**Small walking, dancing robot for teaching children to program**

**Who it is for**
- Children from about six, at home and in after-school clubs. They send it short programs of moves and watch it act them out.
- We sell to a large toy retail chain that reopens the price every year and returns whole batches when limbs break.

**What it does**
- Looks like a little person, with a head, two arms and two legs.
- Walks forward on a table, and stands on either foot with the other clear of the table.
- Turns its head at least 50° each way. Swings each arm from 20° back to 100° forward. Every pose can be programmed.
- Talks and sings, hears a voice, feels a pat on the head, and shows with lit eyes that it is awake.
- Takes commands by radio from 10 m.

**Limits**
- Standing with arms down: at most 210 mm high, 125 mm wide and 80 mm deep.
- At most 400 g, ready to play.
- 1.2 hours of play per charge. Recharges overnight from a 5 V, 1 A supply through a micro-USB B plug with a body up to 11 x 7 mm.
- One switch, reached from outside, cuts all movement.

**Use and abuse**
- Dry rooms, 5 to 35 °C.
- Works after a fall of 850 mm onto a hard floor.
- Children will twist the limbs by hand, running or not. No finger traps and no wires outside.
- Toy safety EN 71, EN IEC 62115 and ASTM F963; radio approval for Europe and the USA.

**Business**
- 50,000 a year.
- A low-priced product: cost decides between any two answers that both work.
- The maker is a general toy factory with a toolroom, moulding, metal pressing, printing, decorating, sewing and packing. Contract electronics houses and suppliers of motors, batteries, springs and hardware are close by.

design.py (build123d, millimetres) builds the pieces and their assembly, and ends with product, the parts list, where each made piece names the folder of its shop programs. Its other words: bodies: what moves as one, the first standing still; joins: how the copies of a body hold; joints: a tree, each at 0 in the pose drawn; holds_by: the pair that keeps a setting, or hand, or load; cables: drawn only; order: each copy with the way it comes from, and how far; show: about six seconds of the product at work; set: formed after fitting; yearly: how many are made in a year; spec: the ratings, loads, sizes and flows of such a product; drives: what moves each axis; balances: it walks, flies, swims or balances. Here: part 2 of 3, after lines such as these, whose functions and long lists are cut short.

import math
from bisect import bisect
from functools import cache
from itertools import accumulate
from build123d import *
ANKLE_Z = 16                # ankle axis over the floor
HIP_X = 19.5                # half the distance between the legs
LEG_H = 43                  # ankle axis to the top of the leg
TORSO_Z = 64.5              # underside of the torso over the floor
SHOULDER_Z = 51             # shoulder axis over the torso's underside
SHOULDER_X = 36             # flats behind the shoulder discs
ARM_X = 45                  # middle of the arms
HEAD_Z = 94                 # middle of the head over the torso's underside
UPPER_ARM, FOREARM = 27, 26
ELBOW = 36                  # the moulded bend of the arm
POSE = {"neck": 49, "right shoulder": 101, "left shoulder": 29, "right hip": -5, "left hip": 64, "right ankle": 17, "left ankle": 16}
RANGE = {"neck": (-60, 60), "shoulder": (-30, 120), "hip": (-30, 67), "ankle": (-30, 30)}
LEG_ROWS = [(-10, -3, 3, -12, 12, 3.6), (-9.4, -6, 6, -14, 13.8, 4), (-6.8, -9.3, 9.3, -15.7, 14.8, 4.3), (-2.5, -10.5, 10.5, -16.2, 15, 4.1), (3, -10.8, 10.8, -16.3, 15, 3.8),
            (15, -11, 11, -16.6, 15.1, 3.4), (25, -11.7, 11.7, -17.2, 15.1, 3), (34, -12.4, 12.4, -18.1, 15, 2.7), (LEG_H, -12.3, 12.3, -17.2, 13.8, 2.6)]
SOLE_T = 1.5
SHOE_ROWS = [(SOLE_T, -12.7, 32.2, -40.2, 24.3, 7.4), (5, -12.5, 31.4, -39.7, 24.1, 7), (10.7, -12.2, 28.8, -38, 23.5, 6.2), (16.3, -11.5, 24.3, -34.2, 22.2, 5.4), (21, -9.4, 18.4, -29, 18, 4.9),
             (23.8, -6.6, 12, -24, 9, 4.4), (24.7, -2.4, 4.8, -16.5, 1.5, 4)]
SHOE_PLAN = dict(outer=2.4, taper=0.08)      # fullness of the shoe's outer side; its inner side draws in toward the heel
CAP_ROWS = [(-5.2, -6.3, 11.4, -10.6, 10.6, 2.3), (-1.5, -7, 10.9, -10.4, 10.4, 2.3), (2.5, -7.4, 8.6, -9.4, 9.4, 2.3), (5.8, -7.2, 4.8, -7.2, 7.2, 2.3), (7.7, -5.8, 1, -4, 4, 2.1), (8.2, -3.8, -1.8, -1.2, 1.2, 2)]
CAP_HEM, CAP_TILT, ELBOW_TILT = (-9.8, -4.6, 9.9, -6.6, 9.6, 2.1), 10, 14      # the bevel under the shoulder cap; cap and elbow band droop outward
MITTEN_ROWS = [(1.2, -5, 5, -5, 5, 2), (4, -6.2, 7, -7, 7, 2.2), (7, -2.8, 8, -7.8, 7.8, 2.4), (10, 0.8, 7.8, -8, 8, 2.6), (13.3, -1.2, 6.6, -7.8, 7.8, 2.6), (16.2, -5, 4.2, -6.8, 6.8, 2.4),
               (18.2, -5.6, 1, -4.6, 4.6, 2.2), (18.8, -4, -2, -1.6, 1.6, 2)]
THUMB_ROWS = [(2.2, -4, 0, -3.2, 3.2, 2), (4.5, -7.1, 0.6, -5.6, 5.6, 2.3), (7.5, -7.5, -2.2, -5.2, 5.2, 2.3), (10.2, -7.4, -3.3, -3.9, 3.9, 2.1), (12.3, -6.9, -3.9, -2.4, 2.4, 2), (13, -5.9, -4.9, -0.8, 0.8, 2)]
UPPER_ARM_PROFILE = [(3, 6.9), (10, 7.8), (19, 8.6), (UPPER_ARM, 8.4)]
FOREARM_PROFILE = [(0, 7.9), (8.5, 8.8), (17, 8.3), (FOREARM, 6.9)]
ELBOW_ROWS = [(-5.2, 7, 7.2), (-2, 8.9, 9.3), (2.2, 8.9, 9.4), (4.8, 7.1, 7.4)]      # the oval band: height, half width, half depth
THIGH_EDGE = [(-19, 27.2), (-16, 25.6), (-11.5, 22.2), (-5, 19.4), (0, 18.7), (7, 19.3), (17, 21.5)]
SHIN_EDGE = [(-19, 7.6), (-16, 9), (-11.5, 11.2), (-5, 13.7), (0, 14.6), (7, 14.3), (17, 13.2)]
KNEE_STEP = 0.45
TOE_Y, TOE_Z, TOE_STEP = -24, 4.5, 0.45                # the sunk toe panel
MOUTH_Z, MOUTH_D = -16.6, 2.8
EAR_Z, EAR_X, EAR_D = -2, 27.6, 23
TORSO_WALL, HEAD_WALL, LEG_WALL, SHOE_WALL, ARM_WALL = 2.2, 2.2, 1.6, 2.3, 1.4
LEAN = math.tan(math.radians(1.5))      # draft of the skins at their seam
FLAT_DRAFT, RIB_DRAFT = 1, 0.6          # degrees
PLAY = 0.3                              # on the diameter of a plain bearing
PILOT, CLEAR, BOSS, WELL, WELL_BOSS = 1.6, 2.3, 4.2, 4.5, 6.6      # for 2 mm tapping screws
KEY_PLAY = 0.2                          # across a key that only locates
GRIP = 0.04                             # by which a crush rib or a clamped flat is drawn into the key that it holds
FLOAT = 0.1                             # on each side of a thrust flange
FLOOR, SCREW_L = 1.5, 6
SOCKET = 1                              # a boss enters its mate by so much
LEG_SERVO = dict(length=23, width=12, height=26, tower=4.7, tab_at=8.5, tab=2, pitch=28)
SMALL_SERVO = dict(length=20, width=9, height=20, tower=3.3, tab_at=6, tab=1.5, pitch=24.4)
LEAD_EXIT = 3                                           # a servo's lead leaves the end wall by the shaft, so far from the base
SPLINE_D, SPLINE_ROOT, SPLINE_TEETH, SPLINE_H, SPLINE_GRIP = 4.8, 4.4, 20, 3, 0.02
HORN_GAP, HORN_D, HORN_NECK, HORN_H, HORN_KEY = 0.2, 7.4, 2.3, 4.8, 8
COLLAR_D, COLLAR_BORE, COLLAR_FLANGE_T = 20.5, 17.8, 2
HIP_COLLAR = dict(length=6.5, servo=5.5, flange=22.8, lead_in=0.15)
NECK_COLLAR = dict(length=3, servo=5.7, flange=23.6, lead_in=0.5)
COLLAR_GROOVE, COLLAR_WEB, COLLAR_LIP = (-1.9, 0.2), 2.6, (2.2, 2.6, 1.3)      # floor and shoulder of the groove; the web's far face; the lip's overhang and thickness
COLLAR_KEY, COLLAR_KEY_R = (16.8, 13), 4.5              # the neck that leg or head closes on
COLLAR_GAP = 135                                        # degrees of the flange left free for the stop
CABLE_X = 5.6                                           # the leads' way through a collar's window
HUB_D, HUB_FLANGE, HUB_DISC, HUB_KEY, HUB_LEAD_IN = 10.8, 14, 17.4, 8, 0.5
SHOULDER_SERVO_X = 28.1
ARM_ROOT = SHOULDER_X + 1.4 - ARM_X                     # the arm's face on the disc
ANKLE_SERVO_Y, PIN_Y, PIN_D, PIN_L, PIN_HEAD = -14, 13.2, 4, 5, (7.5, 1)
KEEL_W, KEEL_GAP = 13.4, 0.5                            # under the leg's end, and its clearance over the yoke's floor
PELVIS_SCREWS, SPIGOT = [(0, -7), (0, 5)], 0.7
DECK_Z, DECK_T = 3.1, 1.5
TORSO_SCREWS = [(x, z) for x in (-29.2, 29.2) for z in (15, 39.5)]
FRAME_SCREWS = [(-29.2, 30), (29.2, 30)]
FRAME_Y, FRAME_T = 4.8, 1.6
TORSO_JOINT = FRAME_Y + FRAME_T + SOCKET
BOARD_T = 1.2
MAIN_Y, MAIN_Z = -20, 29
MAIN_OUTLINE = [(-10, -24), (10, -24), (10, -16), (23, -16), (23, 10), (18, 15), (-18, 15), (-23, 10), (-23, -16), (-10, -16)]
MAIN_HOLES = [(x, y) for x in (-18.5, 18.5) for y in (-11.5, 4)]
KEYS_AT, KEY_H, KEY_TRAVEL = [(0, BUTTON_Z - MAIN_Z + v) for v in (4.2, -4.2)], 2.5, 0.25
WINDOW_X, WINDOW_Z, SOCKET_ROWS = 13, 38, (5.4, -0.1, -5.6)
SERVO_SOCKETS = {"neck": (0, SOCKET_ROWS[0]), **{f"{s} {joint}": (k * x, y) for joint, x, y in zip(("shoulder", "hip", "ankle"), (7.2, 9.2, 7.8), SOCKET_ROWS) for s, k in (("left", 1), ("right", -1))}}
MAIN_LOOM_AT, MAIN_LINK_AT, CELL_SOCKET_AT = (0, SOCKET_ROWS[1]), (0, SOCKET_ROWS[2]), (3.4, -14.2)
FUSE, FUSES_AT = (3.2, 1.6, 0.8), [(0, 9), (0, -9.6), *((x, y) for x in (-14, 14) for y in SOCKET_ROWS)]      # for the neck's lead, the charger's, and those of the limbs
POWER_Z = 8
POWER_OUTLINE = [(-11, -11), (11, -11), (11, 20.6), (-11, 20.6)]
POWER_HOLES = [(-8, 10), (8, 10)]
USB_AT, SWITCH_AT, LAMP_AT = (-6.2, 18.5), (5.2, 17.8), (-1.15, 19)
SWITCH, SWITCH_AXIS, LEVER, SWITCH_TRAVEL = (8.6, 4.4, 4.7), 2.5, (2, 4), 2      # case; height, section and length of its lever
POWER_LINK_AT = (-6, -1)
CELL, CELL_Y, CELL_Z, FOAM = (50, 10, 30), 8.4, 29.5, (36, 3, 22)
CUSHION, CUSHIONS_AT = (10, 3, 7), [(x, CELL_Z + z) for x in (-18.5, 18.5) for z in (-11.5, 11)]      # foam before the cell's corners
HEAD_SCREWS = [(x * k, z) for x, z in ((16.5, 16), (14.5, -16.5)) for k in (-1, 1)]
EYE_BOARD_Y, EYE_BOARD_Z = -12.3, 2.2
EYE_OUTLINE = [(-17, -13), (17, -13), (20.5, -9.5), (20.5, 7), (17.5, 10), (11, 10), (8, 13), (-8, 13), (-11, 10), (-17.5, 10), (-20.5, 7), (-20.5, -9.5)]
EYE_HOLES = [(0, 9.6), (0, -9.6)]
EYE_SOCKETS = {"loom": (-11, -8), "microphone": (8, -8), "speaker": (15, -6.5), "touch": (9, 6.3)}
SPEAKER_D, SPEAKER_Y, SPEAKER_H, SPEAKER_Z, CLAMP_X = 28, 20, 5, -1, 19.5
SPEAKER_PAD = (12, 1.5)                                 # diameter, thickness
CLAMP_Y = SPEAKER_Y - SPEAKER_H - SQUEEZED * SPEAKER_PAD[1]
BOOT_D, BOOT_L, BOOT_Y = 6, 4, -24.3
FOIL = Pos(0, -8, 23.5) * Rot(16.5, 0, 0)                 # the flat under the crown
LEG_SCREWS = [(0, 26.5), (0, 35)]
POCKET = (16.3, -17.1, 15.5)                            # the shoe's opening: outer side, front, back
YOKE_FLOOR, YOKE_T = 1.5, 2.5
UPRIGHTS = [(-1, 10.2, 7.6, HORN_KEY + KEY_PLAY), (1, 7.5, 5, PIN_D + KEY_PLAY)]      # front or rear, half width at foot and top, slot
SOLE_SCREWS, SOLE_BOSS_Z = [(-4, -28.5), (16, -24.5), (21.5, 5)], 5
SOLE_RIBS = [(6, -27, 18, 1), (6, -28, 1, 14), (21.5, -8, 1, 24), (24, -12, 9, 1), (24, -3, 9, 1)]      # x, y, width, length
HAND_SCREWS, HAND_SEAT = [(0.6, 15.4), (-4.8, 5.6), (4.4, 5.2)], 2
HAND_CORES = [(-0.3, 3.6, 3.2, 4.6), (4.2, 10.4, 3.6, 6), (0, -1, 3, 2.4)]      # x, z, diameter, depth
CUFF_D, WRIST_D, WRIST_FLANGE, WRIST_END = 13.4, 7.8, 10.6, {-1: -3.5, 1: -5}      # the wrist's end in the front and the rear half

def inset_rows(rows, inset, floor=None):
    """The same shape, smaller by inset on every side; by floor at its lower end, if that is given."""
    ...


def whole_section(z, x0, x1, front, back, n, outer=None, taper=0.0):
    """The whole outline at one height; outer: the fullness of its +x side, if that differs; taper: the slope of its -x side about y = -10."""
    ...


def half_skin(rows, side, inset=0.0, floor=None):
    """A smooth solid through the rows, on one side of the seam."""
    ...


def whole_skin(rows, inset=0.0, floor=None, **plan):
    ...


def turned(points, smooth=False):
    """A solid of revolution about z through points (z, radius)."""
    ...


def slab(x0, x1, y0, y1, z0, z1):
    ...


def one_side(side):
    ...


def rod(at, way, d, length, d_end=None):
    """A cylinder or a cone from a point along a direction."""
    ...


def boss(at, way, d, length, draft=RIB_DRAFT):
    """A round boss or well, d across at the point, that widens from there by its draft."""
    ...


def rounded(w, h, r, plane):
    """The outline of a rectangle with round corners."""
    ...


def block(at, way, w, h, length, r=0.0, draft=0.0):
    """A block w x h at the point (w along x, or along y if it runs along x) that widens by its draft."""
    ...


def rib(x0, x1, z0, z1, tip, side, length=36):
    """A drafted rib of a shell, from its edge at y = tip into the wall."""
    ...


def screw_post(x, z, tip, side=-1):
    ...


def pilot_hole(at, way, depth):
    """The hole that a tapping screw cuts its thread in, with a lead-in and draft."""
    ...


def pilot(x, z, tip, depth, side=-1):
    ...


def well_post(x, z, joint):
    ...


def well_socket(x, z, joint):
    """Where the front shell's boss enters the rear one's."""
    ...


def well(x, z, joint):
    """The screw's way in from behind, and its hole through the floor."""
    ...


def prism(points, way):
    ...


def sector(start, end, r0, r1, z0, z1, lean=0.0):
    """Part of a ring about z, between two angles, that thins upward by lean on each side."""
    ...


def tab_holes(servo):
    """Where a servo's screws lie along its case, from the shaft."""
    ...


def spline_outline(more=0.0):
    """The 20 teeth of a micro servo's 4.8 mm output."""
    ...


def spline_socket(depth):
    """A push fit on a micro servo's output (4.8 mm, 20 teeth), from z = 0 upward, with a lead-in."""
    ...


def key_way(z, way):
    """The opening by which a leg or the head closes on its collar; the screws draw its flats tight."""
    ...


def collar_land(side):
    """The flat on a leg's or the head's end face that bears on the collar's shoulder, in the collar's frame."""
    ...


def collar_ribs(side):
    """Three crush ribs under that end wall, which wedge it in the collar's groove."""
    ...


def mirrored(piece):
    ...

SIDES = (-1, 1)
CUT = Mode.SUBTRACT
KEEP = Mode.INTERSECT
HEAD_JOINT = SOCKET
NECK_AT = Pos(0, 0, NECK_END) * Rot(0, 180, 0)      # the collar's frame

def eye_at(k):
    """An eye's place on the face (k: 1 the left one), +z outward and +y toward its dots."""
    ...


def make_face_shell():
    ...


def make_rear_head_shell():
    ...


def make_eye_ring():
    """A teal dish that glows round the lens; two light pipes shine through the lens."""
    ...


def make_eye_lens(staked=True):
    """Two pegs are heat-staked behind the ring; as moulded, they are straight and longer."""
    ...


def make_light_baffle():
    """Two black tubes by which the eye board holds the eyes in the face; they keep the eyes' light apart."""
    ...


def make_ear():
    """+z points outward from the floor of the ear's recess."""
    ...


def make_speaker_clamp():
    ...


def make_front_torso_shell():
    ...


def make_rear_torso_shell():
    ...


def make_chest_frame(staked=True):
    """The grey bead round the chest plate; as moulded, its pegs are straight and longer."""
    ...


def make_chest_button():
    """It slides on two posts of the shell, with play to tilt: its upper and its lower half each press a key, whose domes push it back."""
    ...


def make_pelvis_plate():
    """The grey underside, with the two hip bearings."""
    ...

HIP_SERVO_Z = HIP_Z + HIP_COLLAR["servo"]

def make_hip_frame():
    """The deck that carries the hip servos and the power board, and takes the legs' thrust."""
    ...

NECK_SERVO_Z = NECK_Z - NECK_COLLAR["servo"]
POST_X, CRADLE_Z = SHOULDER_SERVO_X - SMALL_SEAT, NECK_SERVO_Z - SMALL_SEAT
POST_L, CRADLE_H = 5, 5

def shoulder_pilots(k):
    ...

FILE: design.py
def neck_pocket():
    """The window for the neck servo's case, and its two pilot holes."""
    length, width = SMALL_SERVO["length"], SMALL_SERVO["width"]
    outline = Face(rounded(width + 0.3, length + 0.3, 0.5, Plane((0, (width - length) / 2, CRADLE_Z - CRADLE_H - 0.5))))
    window = Solid.extrude_taper(outline, (0, 0, CRADLE_H + 1), -RIB_DRAFT)
    return [window, *(pilot_hole((0, -v, CRADLE_Z), (0, 0, -1), CRADLE_H + 0.5) for v in tab_holes(SMALL_SERVO))]


def make_shoulder_frame():
    """An arched plate with posts for the shoulder servos, a cradle for the neck servo and a notch for its lead."""
    (near, far), half = tab_holes(SMALL_SERVO), SMALL_SERVO["width"] / 2
    top, low, ear = SHOULDER_Z - near + 2, FRAME_SCREWS[0][1] - 3, abs(FRAME_SCREWS[0][0]) + 3
    arch, notch = SHOULDER_Z - far - 2.3, NECK_SERVO_Z - SMALL_SERVO["height"] + LEAD_EXIT + 2
    right = [(half + 1.9, CRADLE_Z), (half + 1.9, SHOULDER_Z + half), (POST_X - POST_L - 0.3, SHOULDER_Z + half), (POST_X - POST_L - 0.3, top + 0.2), (POST_X, top + 0.2), (POST_X, 44.5), (ear - 1, 43.5), (ear, 42), (ear, 38),
             (ear - 0.6, low + 1), (ear - 1.6, low), (ear - 5.6, low), (ear - 6.6, arch), (WINDOW_X, arch), (WINDOW_X, WINDOW_Z - 2), (WINDOW_X - 2, WINDOW_Z), (3, WINDOW_Z), (3, notch)]
    with BuildPart() as frame:
        with BuildSketch(Plane.XZ.offset(-FRAME_Y)):
            Polygon(*[(-x, z) for x, z in right], *right[::-1], align=None)
            with Locations(*FRAME_SCREWS):
                Circle(CLEAR / 2, mode=CUT)
            with Locations(*((x, z) for x, z in TORSO_SCREWS if z > low)):
                Circle(BOSS / 2 + KEY_PLAY, mode=CUT)
        extrude(amount=-FRAME_T)
        add([block((k * (POST_X - POST_L / 2 + 0.1), -2.4, SHOULDER_Z - v), (0, 1, 0), POST_L, 3.9, FRAME_Y + 2.4, draft=RIB_DRAFT) & slab(-POST_X, POST_X, -9, 9, 0, 70) for k in SIDES for v in (near, far)])
        front, z = -far - 2.2, CRADLE_Z - CRADLE_H / 2 + 0.2
        add(block((0, front, z), (0, 1, 0), 2 * half + 2.9, CRADLE_H, FRAME_Y - front, draft=RIB_DRAFT) & slab(-9, 9, -30, 9, 0, CRADLE_Z))
        add(slab(-3, 3, FRAME_Y + FRAME_T, 2.2 - near, CRADLE_Z - CRADLE_H, CRADLE_Z))
        add([*neck_pocket(), *shoulder_pilots(-1), *shoulder_pilots(1)], mode=CUT)
    return frame.part


# ================================================================ pieces that the joints share
def make_horn():
    """Pushed and screwed on an ankle servo's output; its square head drives the foot."""
    with BuildPart() as horn:
        add(turned([(0, HORN_D / 2 - 0.3), (0.3, HORN_D / 2), (HORN_NECK, HORN_D / 2)]))
        with BuildSketch(Plane.XY.offset(HORN_NECK)):
            RectangleRounded(HORN_KEY, HORN_KEY, 1)
        extrude(amount=HORN_H - HORN_NECK)
        chamfer(horn.faces().sort_by(Axis.Z)[-1].edges(), 0.4)
        add([*spline_socket(SPLINE_H - HORN_GAP), rod((0, 0, 0), (0, 0, 1), CLEAR, HORN_H)], mode=CUT)
    return horn.part


def collar(length, servo, flange, lead_in):
    """z = 0 is the end face of the leg or head; +z points to the servo, on whose spline it is pushed. Its flange takes pull and thrust, so the shaft carries only torque."""
    (w, h), (floor, shoulder), (more_w, more_h, lip) = COLLAR_KEY, COLLAR_GROOVE, COLLAR_LIP
    r, rim, top, mouth = COLLAR_D / 2, flange / 2, length + COLLAR_FLANGE_T, servo - HORN_GAP
    with BuildPart() as ring:
        add(turned([(shoulder, r - 0.46), (shoulder + 0.4, r - 0.06), (length, r), (length, rim - lead_in), (length + lead_in, rim), (top - lead_in, rim), (top, rim - lead_in)]))
        add(sector(-90 - COLLAR_GAP / 2, -90 + COLLAR_GAP / 2, r, flange, length, top), mode=CUT)
        with BuildSketch(Plane.XY.offset(floor)):
            RectangleRounded(w, h, COLLAR_KEY_R)
        extrude(amount=shoulder - floor)
        outlines = [rounded(w + more_w - 2 * less, h + more_h - 2 * less, COLLAR_KEY_R + 2 - less, Plane.XY.offset(floor - down)) for down, less in ((0, 0.3), (0.3, 0), (lip, 0))]
        add(Solid.make_loft(outlines, ruled=True))
        add(boss((0, 0, COLLAR_WEB), (0, 0, 1), COLLAR_BORE - 0.2, top, 1), mode=CUT)
        add(block((0, 0, shoulder + 0.2), (0, 0, -1), w - 2.4, h - 2.4, 5, COLLAR_KEY_R - 1.2, 1), mode=CUT)
        # A window on each side of the splined boss passes a lead with its plug.
        with BuildSketch():
            RectangleRounded(w - 2.4, h - 2.4, COLLAR_KEY_R - 1.2)
            Rectangle(HORN_D - 0.4, h, mode=CUT)
        extrude(amount=COLLAR_WEB, mode=CUT)
        add(boss((0, 0, COLLAR_WEB), (0, 0, 1), HORN_D - 0.5, mouth - COLLAR_WEB, -FLAT_DRAFT))
        add([Pos(0, 0, mouth) * Rot(180, 0, 0) * cut for cut in spline_socket(SPLINE_H)], mode=CUT)
    return ring.part


def make_hip_collar():
    return collar(**HIP_COLLAR)


def make_neck_collar():
    return collar(**NECK_COLLAR)


# Along a shoulder hub, from the torso's flat: its inner end, the two sides of the bearing's groove, and those of the arm's.
HUB_IN = SHOULDER_SERVO_X + HORN_GAP - SHOULDER_X
HUB_GROOVE = (-TORSO_WALL - 2 * FLOAT, FLOAT)
HUB_FACE = ARM_ROOT + ARM_X - SHOULDER_X
HUB_OUT, HUB_LIP = HUB_FACE + ARM_WALL + 0.25, 1.4


def make_shoulder_hub():
    """The grey shoulder disc, with its journal and the key that the arm closes on; +z points outward. It is pushed on the servo's spline."""
    (flange, disc), lead, end = HUB_GROOVE, HUB_LEAD_IN, HUB_OUT + HUB_LIP
    with BuildPart() as hub:
        add(turned([(HUB_IN, HORN_D / 2), (flange - 1.8, HORN_D / 2 + 0.2), (flange - 1.8, HUB_FLANGE / 2), (flange - lead, HUB_FLANGE / 2), (flange, HUB_FLANGE / 2 - lead), (flange, HUB_D / 2),
                    (disc, HUB_D / 2), (disc, HUB_DISC / 2 - lead), (disc + lead, HUB_DISC / 2), (HUB_FACE, HUB_DISC / 2)]))
        with BuildSketch(Plane.XY.offset(HUB_FACE)):
            RectangleRounded(HUB_KEY, HUB_KEY, 1)
        extrude(amount=HUB_OUT - HUB_FACE)
        add(turned([(HUB_OUT, HUB_D / 2 + 0.2), (HUB_OUT + 0.25, HUB_D / 2 + 0.45), (end, HUB_D / 2 + 0.45)]))
        add([Pos(0, 0, HUB_IN) * cut for cut in spline_socket(SPLINE_H)], mode=CUT)
        add(boss((0, 0, HUB_IN + SPLINE_H + FLOOR), (0, 0, 1), 5, 12, 1), mode=CUT)
    return hub.part


# ================================================================ arms and hands, drawn for the left side
# An arm's z runs from the wrist to the shoulder axis; upper arm and forearm each lean from it by half the bend.
UPPER_AT = Rot(180 + ELBOW / 2, 0, 0)
ELBOW_AT = Pos((UPPER_AT * Pos(0, 0, UPPER_ARM)).position)
FOREARM_AT = ELBOW_AT * Rot(180 - ELBOW / 2, 0, 0)
WRIST_AT = FOREARM_AT * Pos(0, 0, FOREARM) * Rot(0, 0, 180)
# Screws: x, z
ARM_SCREWS = [(-0.6, 3.6, SOCKET), (0, *(lambda p: (round(p.Z, 1), round(p.Y + SOCKET + 1.2, 1)))((FOREARM_AT * Pos(0, 0, 17.8)).position))]


def arm_side(side):
    """All before or behind the arm's seam, which follows the bend."""
    elbow, wrist = ELBOW_AT.position, (FOREARM_AT * Pos(0, 0, FOREARM + 40)).position
    seam = [(0, 40), (0, 0), (elbow.Y - 0.7, elbow.Z + 2.2), (elbow.Y - 0.7, elbow.Z - 2.2), (wrist.Y, wrist.Z)]
    return prism([(-50, y, z) for y, z in (*seam, (60 * side, wrist.Z), (60 * side, 40))], (100, 0, 0))


def flat_across(x, sign, reach=60):
    """All on one side of a flat across x that has draft both ways from the seam."""
    lean = -sign * 12 * math.tan(math.radians(FLAT_DRAFT))
    return prism([(x, 0, -70), (x - lean, 12, -70), (x - lean, 30, -70), (sign * reach, 30, -70), (sign * reach, -30, -70), (x - lean, -30, -70), (x - lean, -12, -70)], (0, 0, 90))


@cache
def arm_body(depth=0.0, wrist=0.0):
    """Shoulder cap, upper arm, elbow band and forearm, so deep under the skin; wrist: so much longer there."""
    forearm = [(z, r - depth) for z, r in FOREARM_PROFILE[:-1]] + [(FOREARM + wrist, FOREARM_PROFILE[-1][1] - depth - 0.17 * wrist)]
    hem = [v + depth * k for v, k in zip(CAP_HEM, (1, 0.7, -0.7, 0.7, -0.7, 0))]
    with BuildPart() as arm:
        add(Rot(0, CAP_TILT, 0) * whole_skin(CAP_ROWS, depth, 0))
        add(Rot(0, CAP_TILT, 0) * Solid.make_loft([whole_section(*hem), whole_section(*inset_rows(CAP_ROWS, depth, 0)[0])], ruled=True))
        add(rod((ARM_ROOT - 1, 0, 0), (1, 0, 0), HUB_DISC - 1.2 - 2 * depth, 7, HUB_DISC - 2.4 - 2 * depth))
        add(UPPER_AT * turned([(z, r - depth) for z, r in UPPER_ARM_PROFILE], smooth=True))
        band = [Wire.make_ellipse(deep - depth, wide - depth, Plane((0, 0, z * (1 - depth / 12)), x_dir=(0, 1, 0))) for z, wide, deep in ELBOW_ROWS]
        add(ELBOW_AT * Pos(0, -0.7, 0) * Rot(0, ELBOW_TILT, 0) * Solid.make_loft(band, ruled=True))
        add(FOREARM_AT * turned(forearm, smooth=True))
        add(slab(-20, ARM_ROOT + depth + 0.3, -12, 12, -8.6, 12) - flat_across(ARM_ROOT + depth, 1), mode=CUT)
    return arm.part


def hub_key_way():
    """The arm's screws draw its flats tight on the hub's key."""
    return block((ARM_ROOT - 3, 0, 0), (1, 0, 0), HUB_KEY - 2 * GRIP, HUB_KEY + KEY_PLAY / 2, 3 + ARM_WALL + 0.5, 0.9)


def hub_ribs(side):
    """Two crush ribs that wedge the arm's wall against the disc."""
    return [rib(ARM_ROOT + 0.8, ARM_ROOT + HUB_OUT - HUB_FACE + 0.01, k * (HUB_KEY / 2 + 0.3), k * (HUB_KEY / 2 + 1.1), 0, side, 12) for k in SIDES]


def wrist_bore():
    return WRIST_AT * rod((0, 0, -ARM_WALL - 2), (0, 0, 1), WRIST_D + 0.2, ARM_WALL + 2)


def wrist_wall(side, thick):
    """The forearm's end wall, in the hand's frame. In the rear half its inner face slopes along the mould's pull, which also keeps the hand from turning."""
    return Pos(0, 0, -thick) * Rot(-(ELBOW / 2 + FLAT_DRAFT) * (side > 0), 0, 0) * slab(-12, 12, -12, 12, 0, 8)


@cache
def make_left_arm_front():
    posts = [screw_post(x, z, y) for x, z, y in ARM_SCREWS]
    with BuildPart() as room:
        add(arm_body(ARM_WALL, -ARM_WALL))
        add([*posts, *hub_ribs(-1)], mode=CUT)
    with BuildPart() as half:
        add(arm_body() & arm_side(-1))
        add(room.part, mode=CUT)
        add([post & arm_side(1) for post in posts])
        add([hub_key_way(), wrist_bore(), *(pilot(x, z, y, depth) for (x, z, y), depth in zip(ARM_SCREWS, (7.5, 8.8)))], mode=CUT)
    return half.part


@cache
def make_left_arm_rear():
    with BuildPart() as room:
        add(arm_body(ARM_WALL, 0.5))
        add([WRIST_AT * wrist_wall(1, ARM_WALL), *hub_ribs(1), *(well_post(x, z, y) for x, z, y in ARM_SCREWS)], mode=CUT)
    with BuildPart() as half:
        add(arm_body() & arm_side(1))
        add(room.part, mode=CUT)
        add([hub_key_way(), wrist_bore(), *(well(x, z, y) for x, z, y in ARM_SCREWS)], mode=CUT)
        add([well_socket(x, z, y) for x, z, y in ARM_SCREWS], mode=CUT)
    return half.part


def make_right_arm_front():
    return mirrored(make_left_arm_front())


def make_right_arm_rear():
    return mirrored(make_left_arm_rear())


def hand_cores(side):
    return [boss((-x, 0, z), (0, side, 0), d, depth, -1.5) for x, z, d, depth in HAND_CORES]


def hand_pilots():
    return [boss((-x, 0, z), (0, -1, 0), 1.15, depth, -RIB_DRAFT) for (x, z), depth in zip(HAND_SCREWS, (5.6, 3.8, 4.8))]


def hand_half(side):
    """A mitten and its thumb, +z toward the fingertips, cored from the seam."""
    end, turn = WRIST_END[side], 90 + 90 * side
    with BuildPart() as half:
        add(half_skin(MITTEN_ROWS, side).mirror(Plane.YZ))
        add(half_skin(THUMB_ROWS, side).mirror(Plane.YZ))
        # The cuff; under it the wrist and its flange, which both halves of the forearm close on
        add(turned([(end, WRIST_D / 2), (0.1, WRIST_D / 2), (0.1, CUFF_D / 2), (1.3, CUFF_D / 2), (2, CUFF_D / 2 - 0.9)]).rotate(Axis.Z, turn))
        add(turned([(end, WRIST_FLANGE / 2), (0, WRIST_FLANGE / 2)]).rotate(Axis.Z, turn) - wrist_wall(side, ARM_WALL + 0.15))
        add(one_side(side), mode=KEEP)
        add(hand_cores(side), mode=CUT)
    return half.part


def hand_wells():
    return [Plane((-x, 0, z), z_dir=(0, 1, 0)) * turned([(0, 0.8), (HAND_SEAT, 0.8), (HAND_SEAT, 1.5), (HAND_SEAT + 8, 1.6)]) for x, z in HAND_SCREWS]


@cache
def make_left_hand_front():
    with BuildPart() as half:
        add(hand_half(-1))
        add(hand_pilots(), mode=CUT)
    return half.part


@cache
def make_left_hand_rear():
    with BuildPart() as half:
        add(hand_half(1))
        add(hand_wells(), mode=CUT)
    return half.part


def make_right_hand_front():
    return mirrored(make_left_hand_front())


def make_right_hand_rear():
    return mirrored(make_left_hand_rear())


# ================================================================ legs, the same on both sides; the origin is on the ankle axis
ANKLE_TAB_Y = ANKLE_SERVO_Y + LEG_SERVO["tab_at"]
ANKLE_TABS = tab_holes(LEG_SERVO)
KEEL_R = ANKLE_Z - SOLE_T - YOKE_FLOOR - KEEL_GAP
LEG_TOP = Pos(0, 0, LEG_H)      # the collar's frame


def keel(depth=0.0):
    """A blister under the leg's end houses the servo's lower tab. It is round about the ankle, and in a fall lands on the yoke's floor before horn and pin are overloaded."""
    r, half = KEEL_R - depth, KEEL_W / 2 - depth
    drum = Rot(-90, 0, 0) * turned([(-13 + 1.4 * depth, r - 3), (-9.6 + 0.5 * depth, r - 0.17), (0, r), (2 - depth, r - 0.03), (3.6 - depth, r - 3)])
    return drum & prism([(k * (half - abs(y) * LEAN), y, -20) for k, y in ((1, -14), (1, 0), (1, 5), (-1, 5), (-1, 0), (-1, -14))], (0, 0, 14))


def leg_body(side):
    """Thigh and shin stand a little proud of the knee between them."""
    edges = [Edge.make_spline([Vector(-30, y, z) for y, z in line]) for line in (THIGH_EDGE, SHIN_EDGE)]
    ends = [Edge.make_line((-30, *a), (-30, *b)) for a, b in ((THIGH_EDGE[0], SHIN_EDGE[0]), (THIGH_EDGE[-1], SHIN_EDGE[-1]))]
    with BuildPart() as leg:
        add(half_skin(LEG_ROWS, side))
        add(keel())
        add(one_side(side), mode=KEEP)
        add(Solid.extrude(Face(Wire(edges + ends)), (60, 0, 0)) - half_skin(LEG_ROWS, side, KNEE_STEP), mode=CUT)
    return leg.part


def leg_room(side):
    """Ribs hold the ankle servo's case from both sides and leave a way for its lead at the seam."""
    x = LEG_SERVO["width"] / 2 + 0.22
    with BuildPart() as room:
        add(half_skin(LEG_ROWS, side, LEG_WALL))
        add(keel(FLOOR))
        add([rib(k * x, k * 15, z - 0.45, z + 0.45, side * 1.3, side, 20) for k in SIDES for z in (2, 12)], mode=CUT)
        add([LEG_TOP * rib for rib in collar_ribs(side)], mode=CUT)
    return room.part


def ankle_bore(side):
    """The horn's bearing in the front half; the idler pin's seat in the rear half."""
    return rod((0, ANKLE_SERVO_Y, 0), (0, -1, 0), HORN_D + PLAY - 0.05, 4) if side < 0 else rod((0, PIN_Y, 0), (0, 1, 0), PIN_D - 2 * GRIP, 4)


def make_leg_front():
    posts = [screw_post(x, z, SOCKET) for x, z in LEG_SCREWS]
    with BuildPart() as room:
        add(leg_room(-1))
        add([*posts, *(screw_post(0, z, ANKLE_TAB_Y) for z in ANKLE_TABS), rib(-1.6, 1.6, -KEEL_R, ANKLE_TABS[0], ANKLE_TAB_Y, -1)], mode=CUT)
    with BuildPart() as half:
        add(leg_body(-1))
        add(room.part, mode=CUT)
        add([LEG_TOP * collar_land(-1), *(post & one_side(1) for post in posts)])
        add([key_way(LEG_H + 1, -1), ankle_bore(-1), *(pilot(x, z, SOCKET, 16) for x, z in LEG_SCREWS)], mode=CUT)
        add([pilot(0, z, ANKLE_TAB_Y, depth) for z, depth in zip(ANKLE_TABS, (5, 9))], mode=CUT)
    return half.part


def make_leg_rear():
    with BuildPart() as room:
        add(leg_room(1))
        add([*(well_post(x, z, SOCKET) for x, z in LEG_SCREWS), boss((0, PIN_Y, 0), (0, 1, 0), PIN_HEAD[0] + 1, 5)], mode=CUT)
    with BuildPart() as half:
        add(leg_body(1))
        add(room.part, mode=CUT)
        add(LEG_TOP * collar_land(1))
        add([key_way(LEG_H + 1, -1), ankle_bore(1), *(well(x, z, SOCKET) for x, z in LEG_SCREWS)], mode=CUT)
        add([well_socket(x, z, SOCKET) for x, z in LEG_SCREWS], mode=CUT)
    return half.part


# ================================================================ feet, drawn for the left side; the origin is on the floor under the ankle
def shoe_skin(depth=0.0):
    return whole_skin(SHOE_ROWS, depth, -0.3 * bool(depth), **SHOE_PLAN)


def shoe_outline(inset, z):
    _, x0, x1, front, back, n = SHOE_ROWS[0]
    return whole_section(z, x0 + inset, x1 - inset, front + inset, back - inset, n, **SHOE_PLAN)


def pocket(more=0.0, draft=FLAT_DRAFT):
    """The opening that the leg rolls in, open to the inner side."""
    x, front, back = POCKET
    return block(((x - 30) / 2, (front + back) / 2, SOLE_T - 1), (0, 0, 1), x + 30 + 2 * more, back - front + 2 * more, 27, 3.5 + more, draft)


def upright(end, foot, top, slot, more=0.0, shut_off=0.0):
    """One upright of the ankle yoke, or with more the gap for it in the shoe's wall; shut_off leans that gap's open side."""
    y = (POCKET[1] + 0.2 if end < 0 else POCKET[2] - 0.2) - end * 3 * more
    height, thick, lean = ANKLE_Z + slot / 2 + 0.05, end * (YOKE_T + 9 * more), end * 0.2
    rings = [[(-w, y0, z), (w, y0, z), (w, y1, z), (-w, y1, z)] for w, y0, y1, z in ((foot + more, y - end * shut_off, y + thick + lean, SOLE_T), (top + more, y + lean * (not more), y + thick, height))]
    return Solid.make_loft([Wire.make_polygon(ring) for ring in rings], ruled=True)


@cache
def make_left_shoe():
    toe = Pos(0, TOE_Y, TOE_Z) * Rot(-FLAT_DRAFT, 0, 0) * block((-30, -20, 20), (1, 0, 0), 40, 40, 70, 4)
    with BuildPart() as room:
        add(shoe_skin(SHOE_WALL))
        add(pocket(1.05, 1.6), mode=CUT)
        add([boss((x, y, SOLE_BOSS_Z), (0, 0, 1), BOSS, 22) for x, y in SOLE_SCREWS], mode=CUT)
    with BuildPart() as shoe:
        add(shoe_skin())
        add(toe - shoe_skin(TOE_STEP), mode=CUT)
        add(room.part, mode=CUT)
        add(pocket(), mode=CUT)
        add([upright(*sizes, more=0.1) for sizes in UPRIGHTS], mode=CUT)
        add([pilot_hole((x, y, SOLE_BOSS_Z), (0, 0, 1), depth) for (x, y), depth in zip(SOLE_SCREWS, (12, 7.5, 8))], mode=CUT)
    return shoe.part


@cache
def make_left_yoke():
    """The white floor of the opening, with uprights for the horn and the idler pin."""
    with BuildPart() as yoke:
        add(pocket(-0.15, 0) & Solid.extrude(Face(shoe_outline(0.1, SOLE_T)), (0, 0, YOKE_FLOOR)))
        for end, foot, top, slot in UPRIGHTS:
            add(upright(end, foot, top, slot))
            add(block((0, end * 14, ANKLE_Z + 10 - slot / 2), (0, end, 0), slot, 20, 8, 0.9 if end < 0 else PIN_D / 2), mode=CUT)
        # A crush rib on each cheek of the front slot grips the horn's flats
        for k in SIDES:
            at = (k * (HORN_KEY / 2 - GRIP + 0.6), POCKET[1] - 0.9, 0)
            add(Pos(at) * turned([(ANKLE_Z - HORN_KEY / 2 - 0.5, 0.6), (ANKLE_Z + HORN_KEY / 2 - 0.8, 0.6), (ANKLE_Z + HORN_KEY / 2, 0.35)]))
    return yoke.part


@cache
def make_left_sole():
    with BuildPart() as sole:
        add(Solid.make_loft([shoe_outline(inset, z) for inset, z in ((1.2, 0), (0.3, 0.6), (0, SOLE_T))], ruled=True))
        # A lip inside the shoe, and wells for the screws
        lip = Solid.extrude(Face(shoe_outline(SHOE_WALL + 0.35, SOLE_T), [shoe_outline(SHOE_WALL + 1.35, SOLE_T)]), (0, 0, 1.2))
        add(lip - slab(-20, POCKET[0] + 2, POCKET[1] - 4, 30, 0, 5))
        add([block((x, y, SOLE_T + 2.5), (0, 0, -1), w, h, 2.5, draft=1) for x, y, w, h in SOLE_RIBS])
        add([boss((x, y, SOLE_BOSS_Z), (0, 0, -1), WELL_BOSS, SOLE_BOSS_Z - SOLE_T, 2) for x, y in SOLE_SCREWS])
        seat = SOLE_BOSS_Z - FLOOR
        add([Pos(x, y, 0) * turned([(0, WELL / 2 + 0.1), (seat, WELL / 2), (seat, CLEAR / 2), (SOLE_BOSS_Z, CLEAR / 2)]) for x, y in SOLE_SCREWS], mode=CUT)
    return sole.part


def make_right_shoe():
    return mirrored(make_left_shoe())


def make_right_yoke():
    return mirrored(make_left_yoke())


def make_right_sole():
    return mirrored(make_left_sole())


# ================================================================ circuit boards
def bare_board(outline, holes):
    with BuildPart() as board:
        with BuildSketch() as shape:
            Polygon(*outline, align=None)
            fillet(shape.vertices(), 1)
            with Locations(*holes):
                Circle(1.1, mode=CUT)
        extrude(amount=BOARD_T)
    return board.part


def make_main_board():
    return bare_board(MAIN_OUTLINE, MAIN_HOLES)


def make_power_board():
    return bare_board(POWER_OUTLINE, POWER_HOLES)


def make_eye_board():
    return bare_board(EYE_OUTLINE, EYE_HOLES)


# ================================================================ bought parts
def output_shaft(more=0.0):
    """The shaft, and the last gear that keeps it in the case."""
    return turned([(-3.2 - more, 3.2 + more), (-1.2 + more, 3.2 + more), (-1.2 + more, 2 + more), (0, 2 + more)])


def servo_case(servo):
    """The shaft points to +z from the top of the gear tower; the case runs toward +x."""
    length, width, height, tower = (servo[k] for k in ("length", "width", "height", "tower"))
    with BuildPart() as case:
        with BuildSketch(Plane.XY.offset(-height)) as plan:
            with Locations(((length - width) / 2, 0)):
                Rectangle(length, width)
            fillet(plan.vertices().group_by(Axis.X)[0], 1)
        extrude(amount=height - tower)
        chamfer(case.faces().sort_by(Axis.Z)[0].edges(), 0.9)
        add(turned([(-tower, width / 2 - 0.2), (-0.9, width / 2 - 0.2), (0, width / 2 - 1.1)]))
        add(rod((width / 2 - 0.5, 0, -tower), (0, 0, 1), width / 2.5, tower - 1.2))
        with BuildSketch(Plane.XY.offset(-servo["tab_at"])):
            for x in tab_holes(servo):
                with Locations((x - math.copysign(1, x), 0)):
                    RectangleRounded(6, width - 2, 2.9)
                with Locations((x, 0)):
                    Circle(CLEAR / 2, mode=CUT)
        extrude(amount=-servo["tab"])
        add(output_shaft(0.05), mode=CUT)
    return case.part


def make_hip_servo():
    return servo_case(LEG_SERVO)


def make_ankle_servo():
    return servo_case(LEG_SERVO)


def make_small_servo():
    return servo_case(SMALL_SERVO)


def make_servo_output():
    with BuildPart() as output:
        with BuildSketch():
            Polygon(*spline_outline(), align=None)
        extrude(amount=SPLINE_H)
        add(output_shaft())
        add(rod((0, 0, SPLINE_H), (0, 0, -1), PILOT, 5.5), mode=CUT)
    return output.part


def make_tapping_screw(d, length):
    """A pan head with a cross recess; the origin is under the head."""
    with BuildPart() as screw:
        add(turned([(-length, 0.1 * d), (0.8 * d - length, d / 2), (0, d / 2), (0, 0.95 * d), (0.48 * d, 0.95 * d), (0.83 * d, 0.65 * d)]))
        with BuildSketch(Plane.XY.offset(0.83 * d)):
            Rectangle(d, 0.22 * d)
            Rectangle(0.22 * d, d)
        extrude(amount=-0.4 * d, mode=CUT)
    return screw.part


def make_idler_pin():
    """A flat-head rivet, DIN 7338 A, left unset; its head lies between the leg's wall and the servo's base."""
    with BuildPart() as pin:
        Cylinder(PIN_D / 2, PIN_L, align=(Align.CENTER, Align.CENTER, Align.MIN))
        chamfer(pin.edges().sort_by(Axis.Z)[-1], 0.3)
        Cylinder(PIN_HEAD[0] / 2, PIN_HEAD[1], align=(Align.CENTER, Align.CENTER, Align.MAX))
    return pin.part


def make_cell():
    with BuildPart() as cell:
        Box(*CELL)
        fillet(cell.edges().filter_by(Axis.Z), 3)
    return cell.part


def make_pad(x, y, z):
    with BuildPart() as pad:
        Box(x, y, z)
    return pad.part


def make_speaker():
    """It plays toward -z."""
    with BuildPart() as speaker:
        add(turned([(0, SPEAKER_D / 2), (2, SPEAKER_D / 2), (3, 7), (SPEAKER_H, 7)]))
        add(turned([(0, SPEAKER_D / 2 - 1.5), (1.2, 4)]), mode=CUT)
    return speaker.part


def make_speaker_pad():
    with BuildPart() as pad:
        add(rod((0, 0, 0), (0, 0, 1), *SPEAKER_PAD))
    return pad.part


def make_microphone_boot():
    with BuildPart() as boot:
        add(rod((0, 0, 0), (0, 0, 1), BOOT_D + 0.2, BOOT_L))
        add(turned([(0, 0.6), (1, 0.6), (1, 1.85), (BOOT_L, 1.85)]), mode=CUT)
    return boot.part


def make_microphone():
    with BuildPart() as microphone:
        add(rod((0, 0, 0), (0, 0, 1), 4, 2.5))
    return microphone.part


SH_H, MICRO_FIT_H = 6.3, 17.6      # JST SH and Micro-Fit 3.0 headers with their plugs in


def make_supply_socket():
    """A two-way Micro-Fit 3.0 header with its latching plug."""
    with BuildPart() as socket:
        add(slab(-4.8, 4.8, -2.2, 2.2, 0, 9.9))
        add(slab(-3.4, 3.4, -2, 2, 9.9, MICRO_FIT_H))
        add(slab(-1.4, 1.4, 2, 4, 7, MICRO_FIT_H - 1.5))
    return socket.part


def make_socket(ways):
    """A keyed top-entry JST SH header with its plug."""
    width, depth, height = ways + 2, 2.9, SH_H
    with BuildPart() as socket:
        add(slab(-width / 2, width / 2, -depth / 2, depth / 2, 0, height - 2))
        add(slab(0.5 - width / 2, width / 2 - 0.5, 0.4 - depth / 2, depth / 2 - 0.4, height - 2, height))
        add(slab(-0.5, 0.5, 0, depth / 2, height - 2, height))
    return socket.part


def make_key_switch():
    with BuildPart() as key:
        add(slab(-2.1, 2.1, -1.6, 1.6, 0, 1.6))
        add(rod((0, 0, 0.9 - KEY_TRAVEL), (0, 0, 1), 2.3, 2), mode=CUT)
    return key.part


def make_key_stem():
    with BuildPart() as stem:
        add(rod((0, 0, 0.9), (0, 0, 1), 2.2, KEY_H - 0.9))
    return stem.part

def make_usb_socket():
    """Micro-USB B, mouth toward +y."""
    with BuildPart() as socket:
        add(block((0, -2.5, 1.25), (0, 1, 0), 7.5, 2.5, 5.3, 0.7))
        add(block((0, -0.7, 1.25), (0, 1, 0), 6.9, 1.85, 4, 0.5), mode=CUT)
        add(slab(-2.5, 2.5, -0.7, 2, 1.3, 1.9))
    return socket.part


def switch_slider(x0, x1, more=0.0):
    """The lever between two places across, and its foot inside the case."""
    half, front = LEVER[0] / 2 + more, SWITCH[1] / 2
    return [slab(x0, x1, 0, front + LEVER[1], SWITCH_AXIS - half, SWITCH_AXIS + half), slab(x0 - 1, x1 + 1, -1 - more, 1 + more, SWITCH_AXIS - half, SWITCH_AXIS + half)]


def make_power_switch():
    reach = (LEVER[0] + SWITCH_TRAVEL) / 2
    with BuildPart() as switch:
        Box(*SWITCH, align=(Align.CENTER, Align.CENTER, Align.MIN))
        add(switch_slider(-reach, reach, 0.05), mode=CUT)
    return switch.part


def make_switch_lever():
    """Switched on."""
    with BuildPart() as lever:
        add(switch_slider(-(LEVER[0] + SWITCH_TRAVEL) / 2, (LEVER[0] - SWITCH_TRAVEL) / 2))
    return lever.part


# ================================================================ where everything stands
def frame(at, z, x=None):
    return Plane(at, x_dir=x, z_dir=z).location


X, Y, Z = Vector(1, 0, 0), Vector(0, 1, 0), Vector(0, 0, 1)
HANDS = {"left": 1, "right": -1}
FOOT = {"right": Pos(-HIP_X, 0, 0)}
LEG = {"right": FOOT["right"] * Pos(0, 0, ANKLE_Z) * Rot(0, -POSE["right ankle"], 0)}
TORSO = LEG["right"] * Rot(0, 0, POSE["right hip"]) * Pos(HIP_X, 0, TORSO_Z - ANKLE_Z)
LEG["left"] = TORSO * Pos(HIP_X, 0, ANKLE_Z - TORSO_Z) * Rot(0, 0, POSE["left hip"])
FOOT["left"] = LEG["left"] * Rot(0, -POSE["left ankle"], 0) * Pos(0, 0, -ANKLE_Z)
HEAD = TORSO * Pos(0, 0, HEAD_Z) * Rot(0, 0, POSE["neck"])
ARM = {s: TORSO * Pos(k * ARM_X, 0, SHOULDER_Z) * Rot(-POSE[f"{s} shoulder"] - ELBOW / 2, 0, 0) for s, k in HANDS.items()}
HAND = {s: ARM[s] * WRIST_AT for s in HANDS}
MAIN = TORSO * Pos(0, MAIN_Y, MAIN_Z) * Rot(90, 0, 0)
POWER = TORSO * Pos(0, 0, POWER_Z)
EYE_BOARD = HEAD * Pos(0, EYE_BOARD_Y, EYE_BOARD_Z) * Rot(90, 0, 0)

# Each axis: its servo's case, and the output that turns with the limb.
CASE, OUTPUT = {}, {}
for s, k in HANDS.items():
    CASE[f"{s} hip"] = TORSO * frame((k * HIP_X, 0, HIP_SERVO_Z), -Z, -Y)
    OUTPUT[f"{s} hip"] = LEG[s] * frame((0, 0, LEG_H + HIP_COLLAR["servo"]), -Z, -Y)
    CASE[f"{s} ankle"] = LEG[s] * frame((0, ANKLE_SERVO_Y, 0), -Y, Z)
    OUTPUT[f"{s} ankle"] = FOOT[s] * frame((0, ANKLE_SERVO_Y, ANKLE_Z), -Y, Z)
    CASE[f"{s} shoulder"] = TORSO * frame((k * SHOULDER_SERVO_X, 0, SHOULDER_Z), k * X, -Z)
    OUTPUT[f"{s} shoulder"] = ARM[s] * frame((k * (SHOULDER_SERVO_X - ARM_X), 0, 0), k * X, -Z)
CASE["neck"] = TORSO * frame((0, 0, NECK_SERVO_Z), Z, -Y)
OUTPUT["neck"] = HEAD * frame((0, 0, NECK_SERVO_Z - HEAD_Z), Z, -Y)
HIPS, ANKLES, SHOULDERS = ([f"{s} {joint}" for s in HANDS] for joint in ("hip", "ankle", "shoulder"))
SMALL = [*SHOULDERS, "neck"]
AXES = [*HIPS, *ANKLES, *SMALL]

# The 2 x 6 screws, by what they fasten.
SCREWS = {
    "head": [HEAD * frame((x, HEAD_JOINT + FLOOR, z), Y) for x, z in HEAD_SCREWS],
    "eye board": [EYE_BOARD * frame((x, y, 0), -Z) for x, y in EYE_HOLES],
    "speaker": [HEAD * frame((k * CLAMP_X, CLAMP_Y - FLOOR, SPEAKER_Z), -Y) for k in SIDES],
    "torso": [TORSO * frame((x, TORSO_JOINT + FLOOR, z), Y) for x, z in TORSO_SCREWS],
    "shoulder frame": [TORSO * frame((x, FRAME_Y + FRAME_T, z), Y) for x, z in FRAME_SCREWS],
    "main board": [MAIN * frame((x, y, 0), -Z) for x, y in MAIN_HOLES],
    "power board": [POWER * Pos(x, y, BOARD_T) for x, y in POWER_HOLES],
    "pelvis": [TORSO * Pos(x, y, DECK_Z + DECK_T) for x, y in PELVIS_SCREWS],
    **{f"{a} servo": [CASE[a] * frame((x, 0, -LEG_SERVO["tab_at"] - LEG_SERVO["tab"]), -Z) for x in tab_holes(LEG_SERVO)] for a in HIPS + ANKLES},
    **{f"{a} servo": [CASE[a] * Pos(x, 0, -SMALL_SERVO["tab_at"]) for x in tab_holes(SMALL_SERVO)] for a in SMALL},
    **{f"{a} horn": [OUTPUT[a] * Pos(0, 0, HORN_GAP + HORN_H)] for a in ANKLES},
    **{f"{s} arm": [ARM[s] * frame((k * x, y + FLOOR, z), Y) for x, z, y in ARM_SCREWS] for s, k in HANDS.items()},
    **{f"{s} leg": [LEG[s] * frame((x, SOCKET + FLOOR, z), Y) for x, z in LEG_SCREWS] for s in HANDS},
    **{f"{s} sole": [FOOT[s] * frame((k * x, y, SOLE_BOSS_Z - FLOOR), -Z) for x, y in SOLE_SCREWS] for s, k in HANDS.items()},
}
SERVO_SOCKET = {a: MAIN * frame((*SERVO_SOCKETS[a], 0), -Z, X) for a in AXES}
LOOM_SOCKETS = [MAIN * frame((*MAIN_LOOM_AT, 0), -Z, X), EYE_BOARD * frame((*EYE_SOCKETS["loom"], 0), -Z, X)]
PAIR_SOCKETS = [EYE_BOARD * frame((*EYE_SOCKETS[name], 0), -Z, X) for name in ("microphone", "speaker", "touch")]
LINK_SOCKETS = [MAIN * frame((*MAIN_LINK_AT, 0), -Z, X), POWER * Pos(*POWER_LINK_AT, BOARD_T)]
CELL_SOCKET = MAIN * frame((*CELL_SOCKET_AT, 0), -Z, -X)

if __name__ == "__main__":
    eye_ring, eye_lens, ear, horn, hip_collar, hub = make_eye_ring(), make_eye_lens(), make_ear(), make_horn(), make_hip_collar(), make_shoulder_hub()
    leg_front, leg_rear, idler_pin = make_leg_front(), make_leg_rear(), make_idler_pin()
    hip_servo, ankle_servo, small_servo, output = make_hip_servo(), make_ankle_servo(), make_small_servo(), make_servo_output()
    screw, hand_screw, key_switch, key_stem = make_tapping_screw(2, SCREW_L), make_tapping_screw(1.4, 5), make_key_switch(), make_key_stem()
    servo_socket, loom_socket, pair_socket, link_socket, cushion = make_socket(3), make_socket(7), make_socket(2), make_socket(4), make_pad(*CUSHION)
    lead_fuse = make_pad(*FUSE)
    assembly = Compound(children=[
        TORSO * make_front_torso_shell(),  # Front torso shell-1
        TORSO * make_rear_torso_shell(),  # Rear torso shell-1
        TORSO * make_chest_frame(),  # Chest frame-1
        TORSO * make_chest_button(),  # Chest button-1
        TORSO * make_pelvis_plate(),  # Pelvis plate-1
        TORSO * make_hip_frame(),  # Hip frame-1
        TORSO * make_shoulder_frame(),  # Shoulder frame-1
        MAIN * make_main_board(),  # Main board-1
        POWER * make_power_board(),  # Power board-1
        *[MAIN * Pos(x, y, BOARD_T) * key_switch for x, y in KEYS_AT],  # Key switch
        *[MAIN * Pos(x, y, BOARD_T) * key_stem for x, y in KEYS_AT],  # Key stem
        POWER * Pos(*USB_AT, BOARD_T) * make_usb_socket(),  # USB socket-1
        POWER * Pos(*SWITCH_AT, BOARD_T) * make_power_switch(),  # Power switch-1
        POWER * Pos(*SWITCH_AT, BOARD_T) * make_switch_lever(),  # Switch lever-1
        TORSO * Pos(0, CELL_Y + CELL[1] / 2, CELL_Z) * make_cell(),  # Cell-1
        TORSO * Pos(0, CELL_Y + CELL[1] + FOAM[1] / 2, CELL_Z) * make_pad(*FOAM),  # Foam pad-1
        *[TORSO * Pos(x, CELL_Y - CUSHION[1] / 2, z) * cushion for x, z in CUSHIONS_AT],  # Foam cushion
        HEAD * make_face_shell(),  # Face shell-1
        HEAD * make_rear_head_shell(),  # Rear head shell-1
        *[HEAD * eye_at(k) * eye_ring for k in HANDS.values()],  # Eye ring
        *[HEAD * eye_at(k) * eye_lens for k in HANDS.values()],  # Eye lens
        *[HEAD * frame((k * EAR_X, 0, EAR_Z), k * X, Z) * ear for k in HANDS.values()],  # Ear
        HEAD * make_light_baffle(),  # Light baffle-1
        EYE_BOARD * make_eye_board(),  # Eye board-1
        HEAD * frame((0, SPEAKER_Y, SPEAKER_Z), -Y) * make_speaker(),  # Speaker-1
        HEAD * frame((0, SPEAKER_Y - SPEAKER_H, SPEAKER_Z), -Y) * make_speaker_pad(),  # Speaker pad-1
        HEAD * frame((0, CLAMP_Y, SPEAKER_Z), -Y, X) * make_speaker_clamp(),  # Speaker clamp-1
        HEAD * frame((0, BOOT_Y, MOUTH_Z), Y) * make_microphone_boot(),  # Microphone boot-1
        HEAD * frame((0, BOOT_Y + 1, MOUTH_Z), Y) * make_microphone(),  # Microphone-1
        HEAD * FOIL * Pos(0, 0, -0.08) * make_pad(11, 8, 0.16),  # Touch foil-1
        HEAD * NECK_AT * make_neck_collar(),  # Neck collar-1
        *[ARM[s] * frame((k * (SHOULDER_X - ARM_X), 0, 0), k * X, Z) * hub for s, k in HANDS.items()],  # Shoulder hub
        ARM["left"] * make_left_arm_front(),  # Left arm front-1
        ARM["left"] * make_left_arm_rear(),  # Left arm rear-1
        ARM["right"] * make_right_arm_front(),  # Right arm front-1
        ARM["right"] * make_right_arm_rear(),  # Right arm rear-1
        HAND["left"] * make_left_hand_front(),  # Left hand front-1
        HAND["left"] * make_left_hand_rear(),  # Left hand rear-1
        HAND["right"] * make_right_hand_front(),  # Right hand front-1
        HAND["right"] * make_right_hand_rear(),  # Right hand rear-1
        *[LEG[s] * LEG_TOP * hip_collar for s in HANDS],  # Hip collar
        *[LEG[s] * leg_front for s in HANDS],  # Leg front
        *[LEG[s] * leg_rear for s in HANDS],  # Leg rear
        *[LEG[s] * frame((0, PIN_Y, 0), Y) * idler_pin for s in HANDS],  # Idler pin
        FOOT["left"] * make_left_shoe(),  # Left shoe-1
        FOOT["left"] * make_left_yoke(),  # Left yoke-1
        FOOT["left"] * make_left_sole(),  # Left sole-1
        FOOT["right"] * make_right_shoe(),  # Right shoe-1
        FOOT["right"] * make_right_yoke(),  # Right yoke-1
        FOOT["right"] * make_right_sole(),  # Right sole-1
        *[CASE[a] * hip_servo for a in HIPS],  # Hip servo
        *[OUTPUT[a] * output for a in HIPS],  # Hip servo output
        *[CASE[a] * ankle_servo for a in ANKLES],  # Ankle servo
        *[OUTPUT[a] * output for a in ANKLES],  # Ankle servo output
        *[CASE[a] * small_servo for a in SMALL],  # Small servo
        *[OUTPUT[a] * output for a in SMALL],  # Small servo output
        *[OUTPUT[a] * Pos(0, 0, HORN_GAP) * horn for a in ANKLES],  # Servo horn
        *[place * servo_socket for place in SERVO_SOCKET.values()],  # Servo socket
        *[place * loom_socket for place in LOOM_SOCKETS],  # Loom socket
        *[place * pair_socket for place in PAIR_SOCKETS],  # Lead socket
        *[place * link_socket for place in LINK_SOCKETS],  # Link socket
        CELL_SOCKET * make_supply_socket(),  # Supply socket-1
        *[MAIN * Pos(x, y, -FUSE[2] / 2) * lead_fuse for x, y in FUSES_AT],  # Lead fuse
        *[place * screw for places in SCREWS.values() for place in places],  # Screw
        *[HAND[s] * frame((-k * x, HAND_SEAT, z), Y) * hand_screw for s, k in HANDS.items() for x, z in HAND_SCREWS],  # Hand screw
    ])


# ================================================================ the product
def point(place, *at):
    return [round(v, 3) for v in (place * Pos(*at)).position]


def way(place, *along):
    return [round(v, 5) for v in ((place * Pos(*along)).position - place.position).normalized()]


def copies(piece, count, first=1):
    return [f"{piece}-{n}" for n in range(first, first + count)]


def screws(*groups):
    names = [group for group, places in SCREWS.items() for _ in places]
    return [f"Screw-{n + 1}" for n, group in enumerate(names) if group in groups]


def servo(axis):
    """The case and the output of an axis's servo."""
    kind, axes = next(pair for pair in (("Hip servo", HIPS), ("Ankle servo", ANKLES), ("Small servo", SMALL)) if axis in pair[1])
    return [f"{kind}-{axes.index(axis) + 1}", f"{kind} output-{axes.index(axis) + 1}"]


def splined(axis):
    """What is pushed on an axis's output."""
    kind, axes = next(pair for pair in (("Hip collar", HIPS), ("Servo horn", ANKLES), ("Shoulder hub", SHOULDERS), ("Neck collar", ["neck"])) if axis in pair[1])
    return f"{kind}-{axes.index(axis) + 1}"


def turning(axis):
    return [servo(axis)[1], splined(axis), *screws(f"{axis} horn")]


def put(names, place=None, along=None, travel=15):
    names = [names] if isinstance(names, str) else names
    return {"put": names, **({"from": way(place, *along), "travel": travel} if place else {})}


def fasten(group, travel=8):
    return put(screws(group), SCREWS[group][0], Z, travel)


def fit_horn(axis):
    return [put(splined(axis), OUTPUT[axis], Z, 5), fasten(f"{axis} horn")]


def leg_steps(s, n):
    k, lean = HANDS[s], math.tan(math.radians(POSE[f"{s} ankle"] + 1))
    off = [Vector(way(FOOT[s], *v)) * math.hypot(*v) for v in ((k * 19 * lean, 0, 19), (k * 32, 0, 0))]
    return [
        {"group": f"{s} shin", "steps": [put(f"Leg front-{n}"), put(servo(f"{s} ankle"), LEG[s], Y, 18), fasten(f"{s} ankle servo", 12), *fit_horn(f"{s} ankle")]},
        put(f"@{s} shin", LEG[s], -Y, 24),
        {"group": f"{s} calf", "steps": [put(f"Leg rear-{n}"), put(f"Idler pin-{n}", LEG[s], -Y, 16)]},
        put(f"@{s} calf", LEG[s], Y, 14), fasten(f"{s} leg", 20),
        {"put": [f"{s.title()} shoe-1"], "path": [list(v) for v in off]},
        put(f"{s.title()} yoke-1", FOOT[s], -Z, 22), put(f"{s.title()} sole-1", FOOT[s], -Z, 8), fasten(f"{s} sole", 12)]


def arm_steps(s, n):
    S = s.title()
    return [
        {"group": f"{s} hand", "steps": [put(f"{S} hand front-1"), put(f"{S} hand rear-1", HAND[s], Y, 6), put(copies("Hand screw", 3, 3 * n - 2), HAND[s], Y, 12)]},
        {"group": f"{s} arm", "steps": [put(f"{S} arm front-1"), put(f"@{s} hand", HAND[s], Y, 12)]},
        put(f"@{s} arm", ARM[s], -Y, 10), put(f"{S} arm rear-1", ARM[s], Y, 10), fasten(f"{s} arm", 16)]


def lead(colours, d, *stops, flat=None):
    """Wires through (body, place, point, direction): a bundle, in which seven lie as six round one, or a ribbon that starts flat along that axis of its first place."""
    ring = len(colours) - (len(colours) == 7)
    radius = 0.51 * d / math.sin(math.pi / ring) if ring > 1 else 0
    wires, across = [{"d": d, "finish": f"{colour} plastic", "through": []} for colour in colours], Vector(way(stops[0][1], *flat) if flat else (0.6, 0.5, 0.6))
    for body, place, at, along in stops:
        middle, ahead = Vector(point(place, *at)), Vector(way(place, *along))
        across = (across - ahead * across.dot(ahead)).normalized()
        for n, wire in enumerate(wires):
            off = (across * math.cos(2 * math.pi * n / ring) + ahead.cross(across) * math.sin(2 * math.pi * n / ring)) * radius * (n < ring)
            off = across * 1.02 * d * (n - (ring - 1) / 2) if flat else off
            wire["through"].append([body, [round(v, 3) for v in middle + off], way(place, *along)])
    return wires


PAIR = ("black", "red")
SERVO_LEAD, LOOM = (*PAIR, "orange"), (*PAIR, "green", "white", "yellow", "blue", "grey")


def into(body, socket, height=SH_H):
    return body, socket, (0, 0, height), -Z


def in_torso(at, along):
    return "torso", TORSO, at, along


def lead_exit(axis, body="torso", along=-X):
    size = SMALL_SERVO if axis in SMALL else LEG_SERVO
    return body, CASE[axis], (-size["width"] / 2, 0, LEAD_EXIT - size["height"]), along


def ankle_lead(s):
    k, leg = HANDS[s], (f"{s} leg", LEG[s])
    return lead(SERVO_LEAD, 0.6, lead_exit(f"{s} ankle", leg[0], (-0.6, k * 0.4, 0.7)), (*leg, (-k * 3.3, 4.6, -7.2), (-k * 0.7, -0.7, 0)), (*leg, (-k * 6.3, 1.6, -6.2), (-k * 0.62, -0.45, 0.62)),
                (*leg, (-k * 7.6, 0, 0), Z), (*leg, (-k * 7.6, 0, 14), Z), (*leg, (-k * 7, -6, 25), Z), (*leg, (-k * 7, 3, 34), Z),
                (*leg, (-k * CABLE_X, 0, LEG_H - 2.5), Z), (*leg, (-k * CABLE_X, 0, LEG_H + 2.2), (-k * 0.2, 0, 1)),
                in_torso((k * (HIP_X - 7.3), -2, DECK_Z + 1), (-k * 0.05, 0.15 * (k > 0), 1)), in_torso((k * 12.2, -2, 12), Z), in_torso((k * 10.8, -5, 21), (-k * 0.3, -0.8, 0.6)),
                into("torso", SERVO_SOCKET[f"{s} ankle"]))


def hip_lead(s):
    k, top = HANDS[s], HIP_SERVO_Z + LEG_SERVO["height"]
    return lead(SERVO_LEAD, 0.6, lead_exit(f"{s} hip", along=(-1, 0, -0.4)), in_torso((k * HIP_X, 7.5, top - 1), Z), in_torso((k * HIP_X, 5.4, top + 1), -Y),
                in_torso((k * 14, -4, top + 1.8), (-k * 0.7, -0.7, 0.1)), into("torso", SERVO_SOCKET[f"{s} hip"]), flat=Y)


def shoulder_lead(s):
    k = HANDS[s]
    x = k * (SHOULDER_SERVO_X - SMALL_SERVO["height"] + LEAD_EXIT)
    return lead(SERVO_LEAD, 0.6, lead_exit(f"{s} shoulder"), in_torso((x, -2.4, SHOULDER_Z + 6.4), -Y), in_torso((x, -6.6, SHOULDER_Z + 2.5), -Z), in_torso((x * 0.85, -7, 41), (-k * 0.2, 0, -1)),
                into("torso", SERVO_SOCKET[f"{s} shoulder"]), flat=Z)


def hinge(name, on, moves, place, at, axis):
    return {"name": name, "type": "hinge", "on": on, "moves": moves, "at": point(place, *at), "axis": way(place, *axis), "range": [v - POSE[name] for v in RANGE[name.split()[-1]]]}


def stance(seconds, **angles):
    return {"move": {name.replace("_", " "): v - POSE[name.replace("_", " ")] for name, v in angles.items()}, "seconds": seconds}


def push_onto(s, other):
    """The other foot presses down with its outer edge until the weight tips over this one."""
    return stance(0.5, **{f"{s}_ankle": 13, f"{other}_ankle": -29})


def stride(s, other):
    """Leaning over one flat foot, it turns on that hip to bring the lifted foot forward; the arms swing against it, and the head turns with it."""
    return [push_onto(s, other), stance(0.8, neck=25 * HANDS[s], **{f"{s}_ankle": 16, f"{other}_ankle": -10, f"{s}_hip": -20, f"{other}_hip": 20, f"{s}_shoulder": 55, f"{other}_shoulder": -25})]


def moulded(folder, finish, material="ABS"):
    return {"folder": folder, "material": material, "finish": finish}
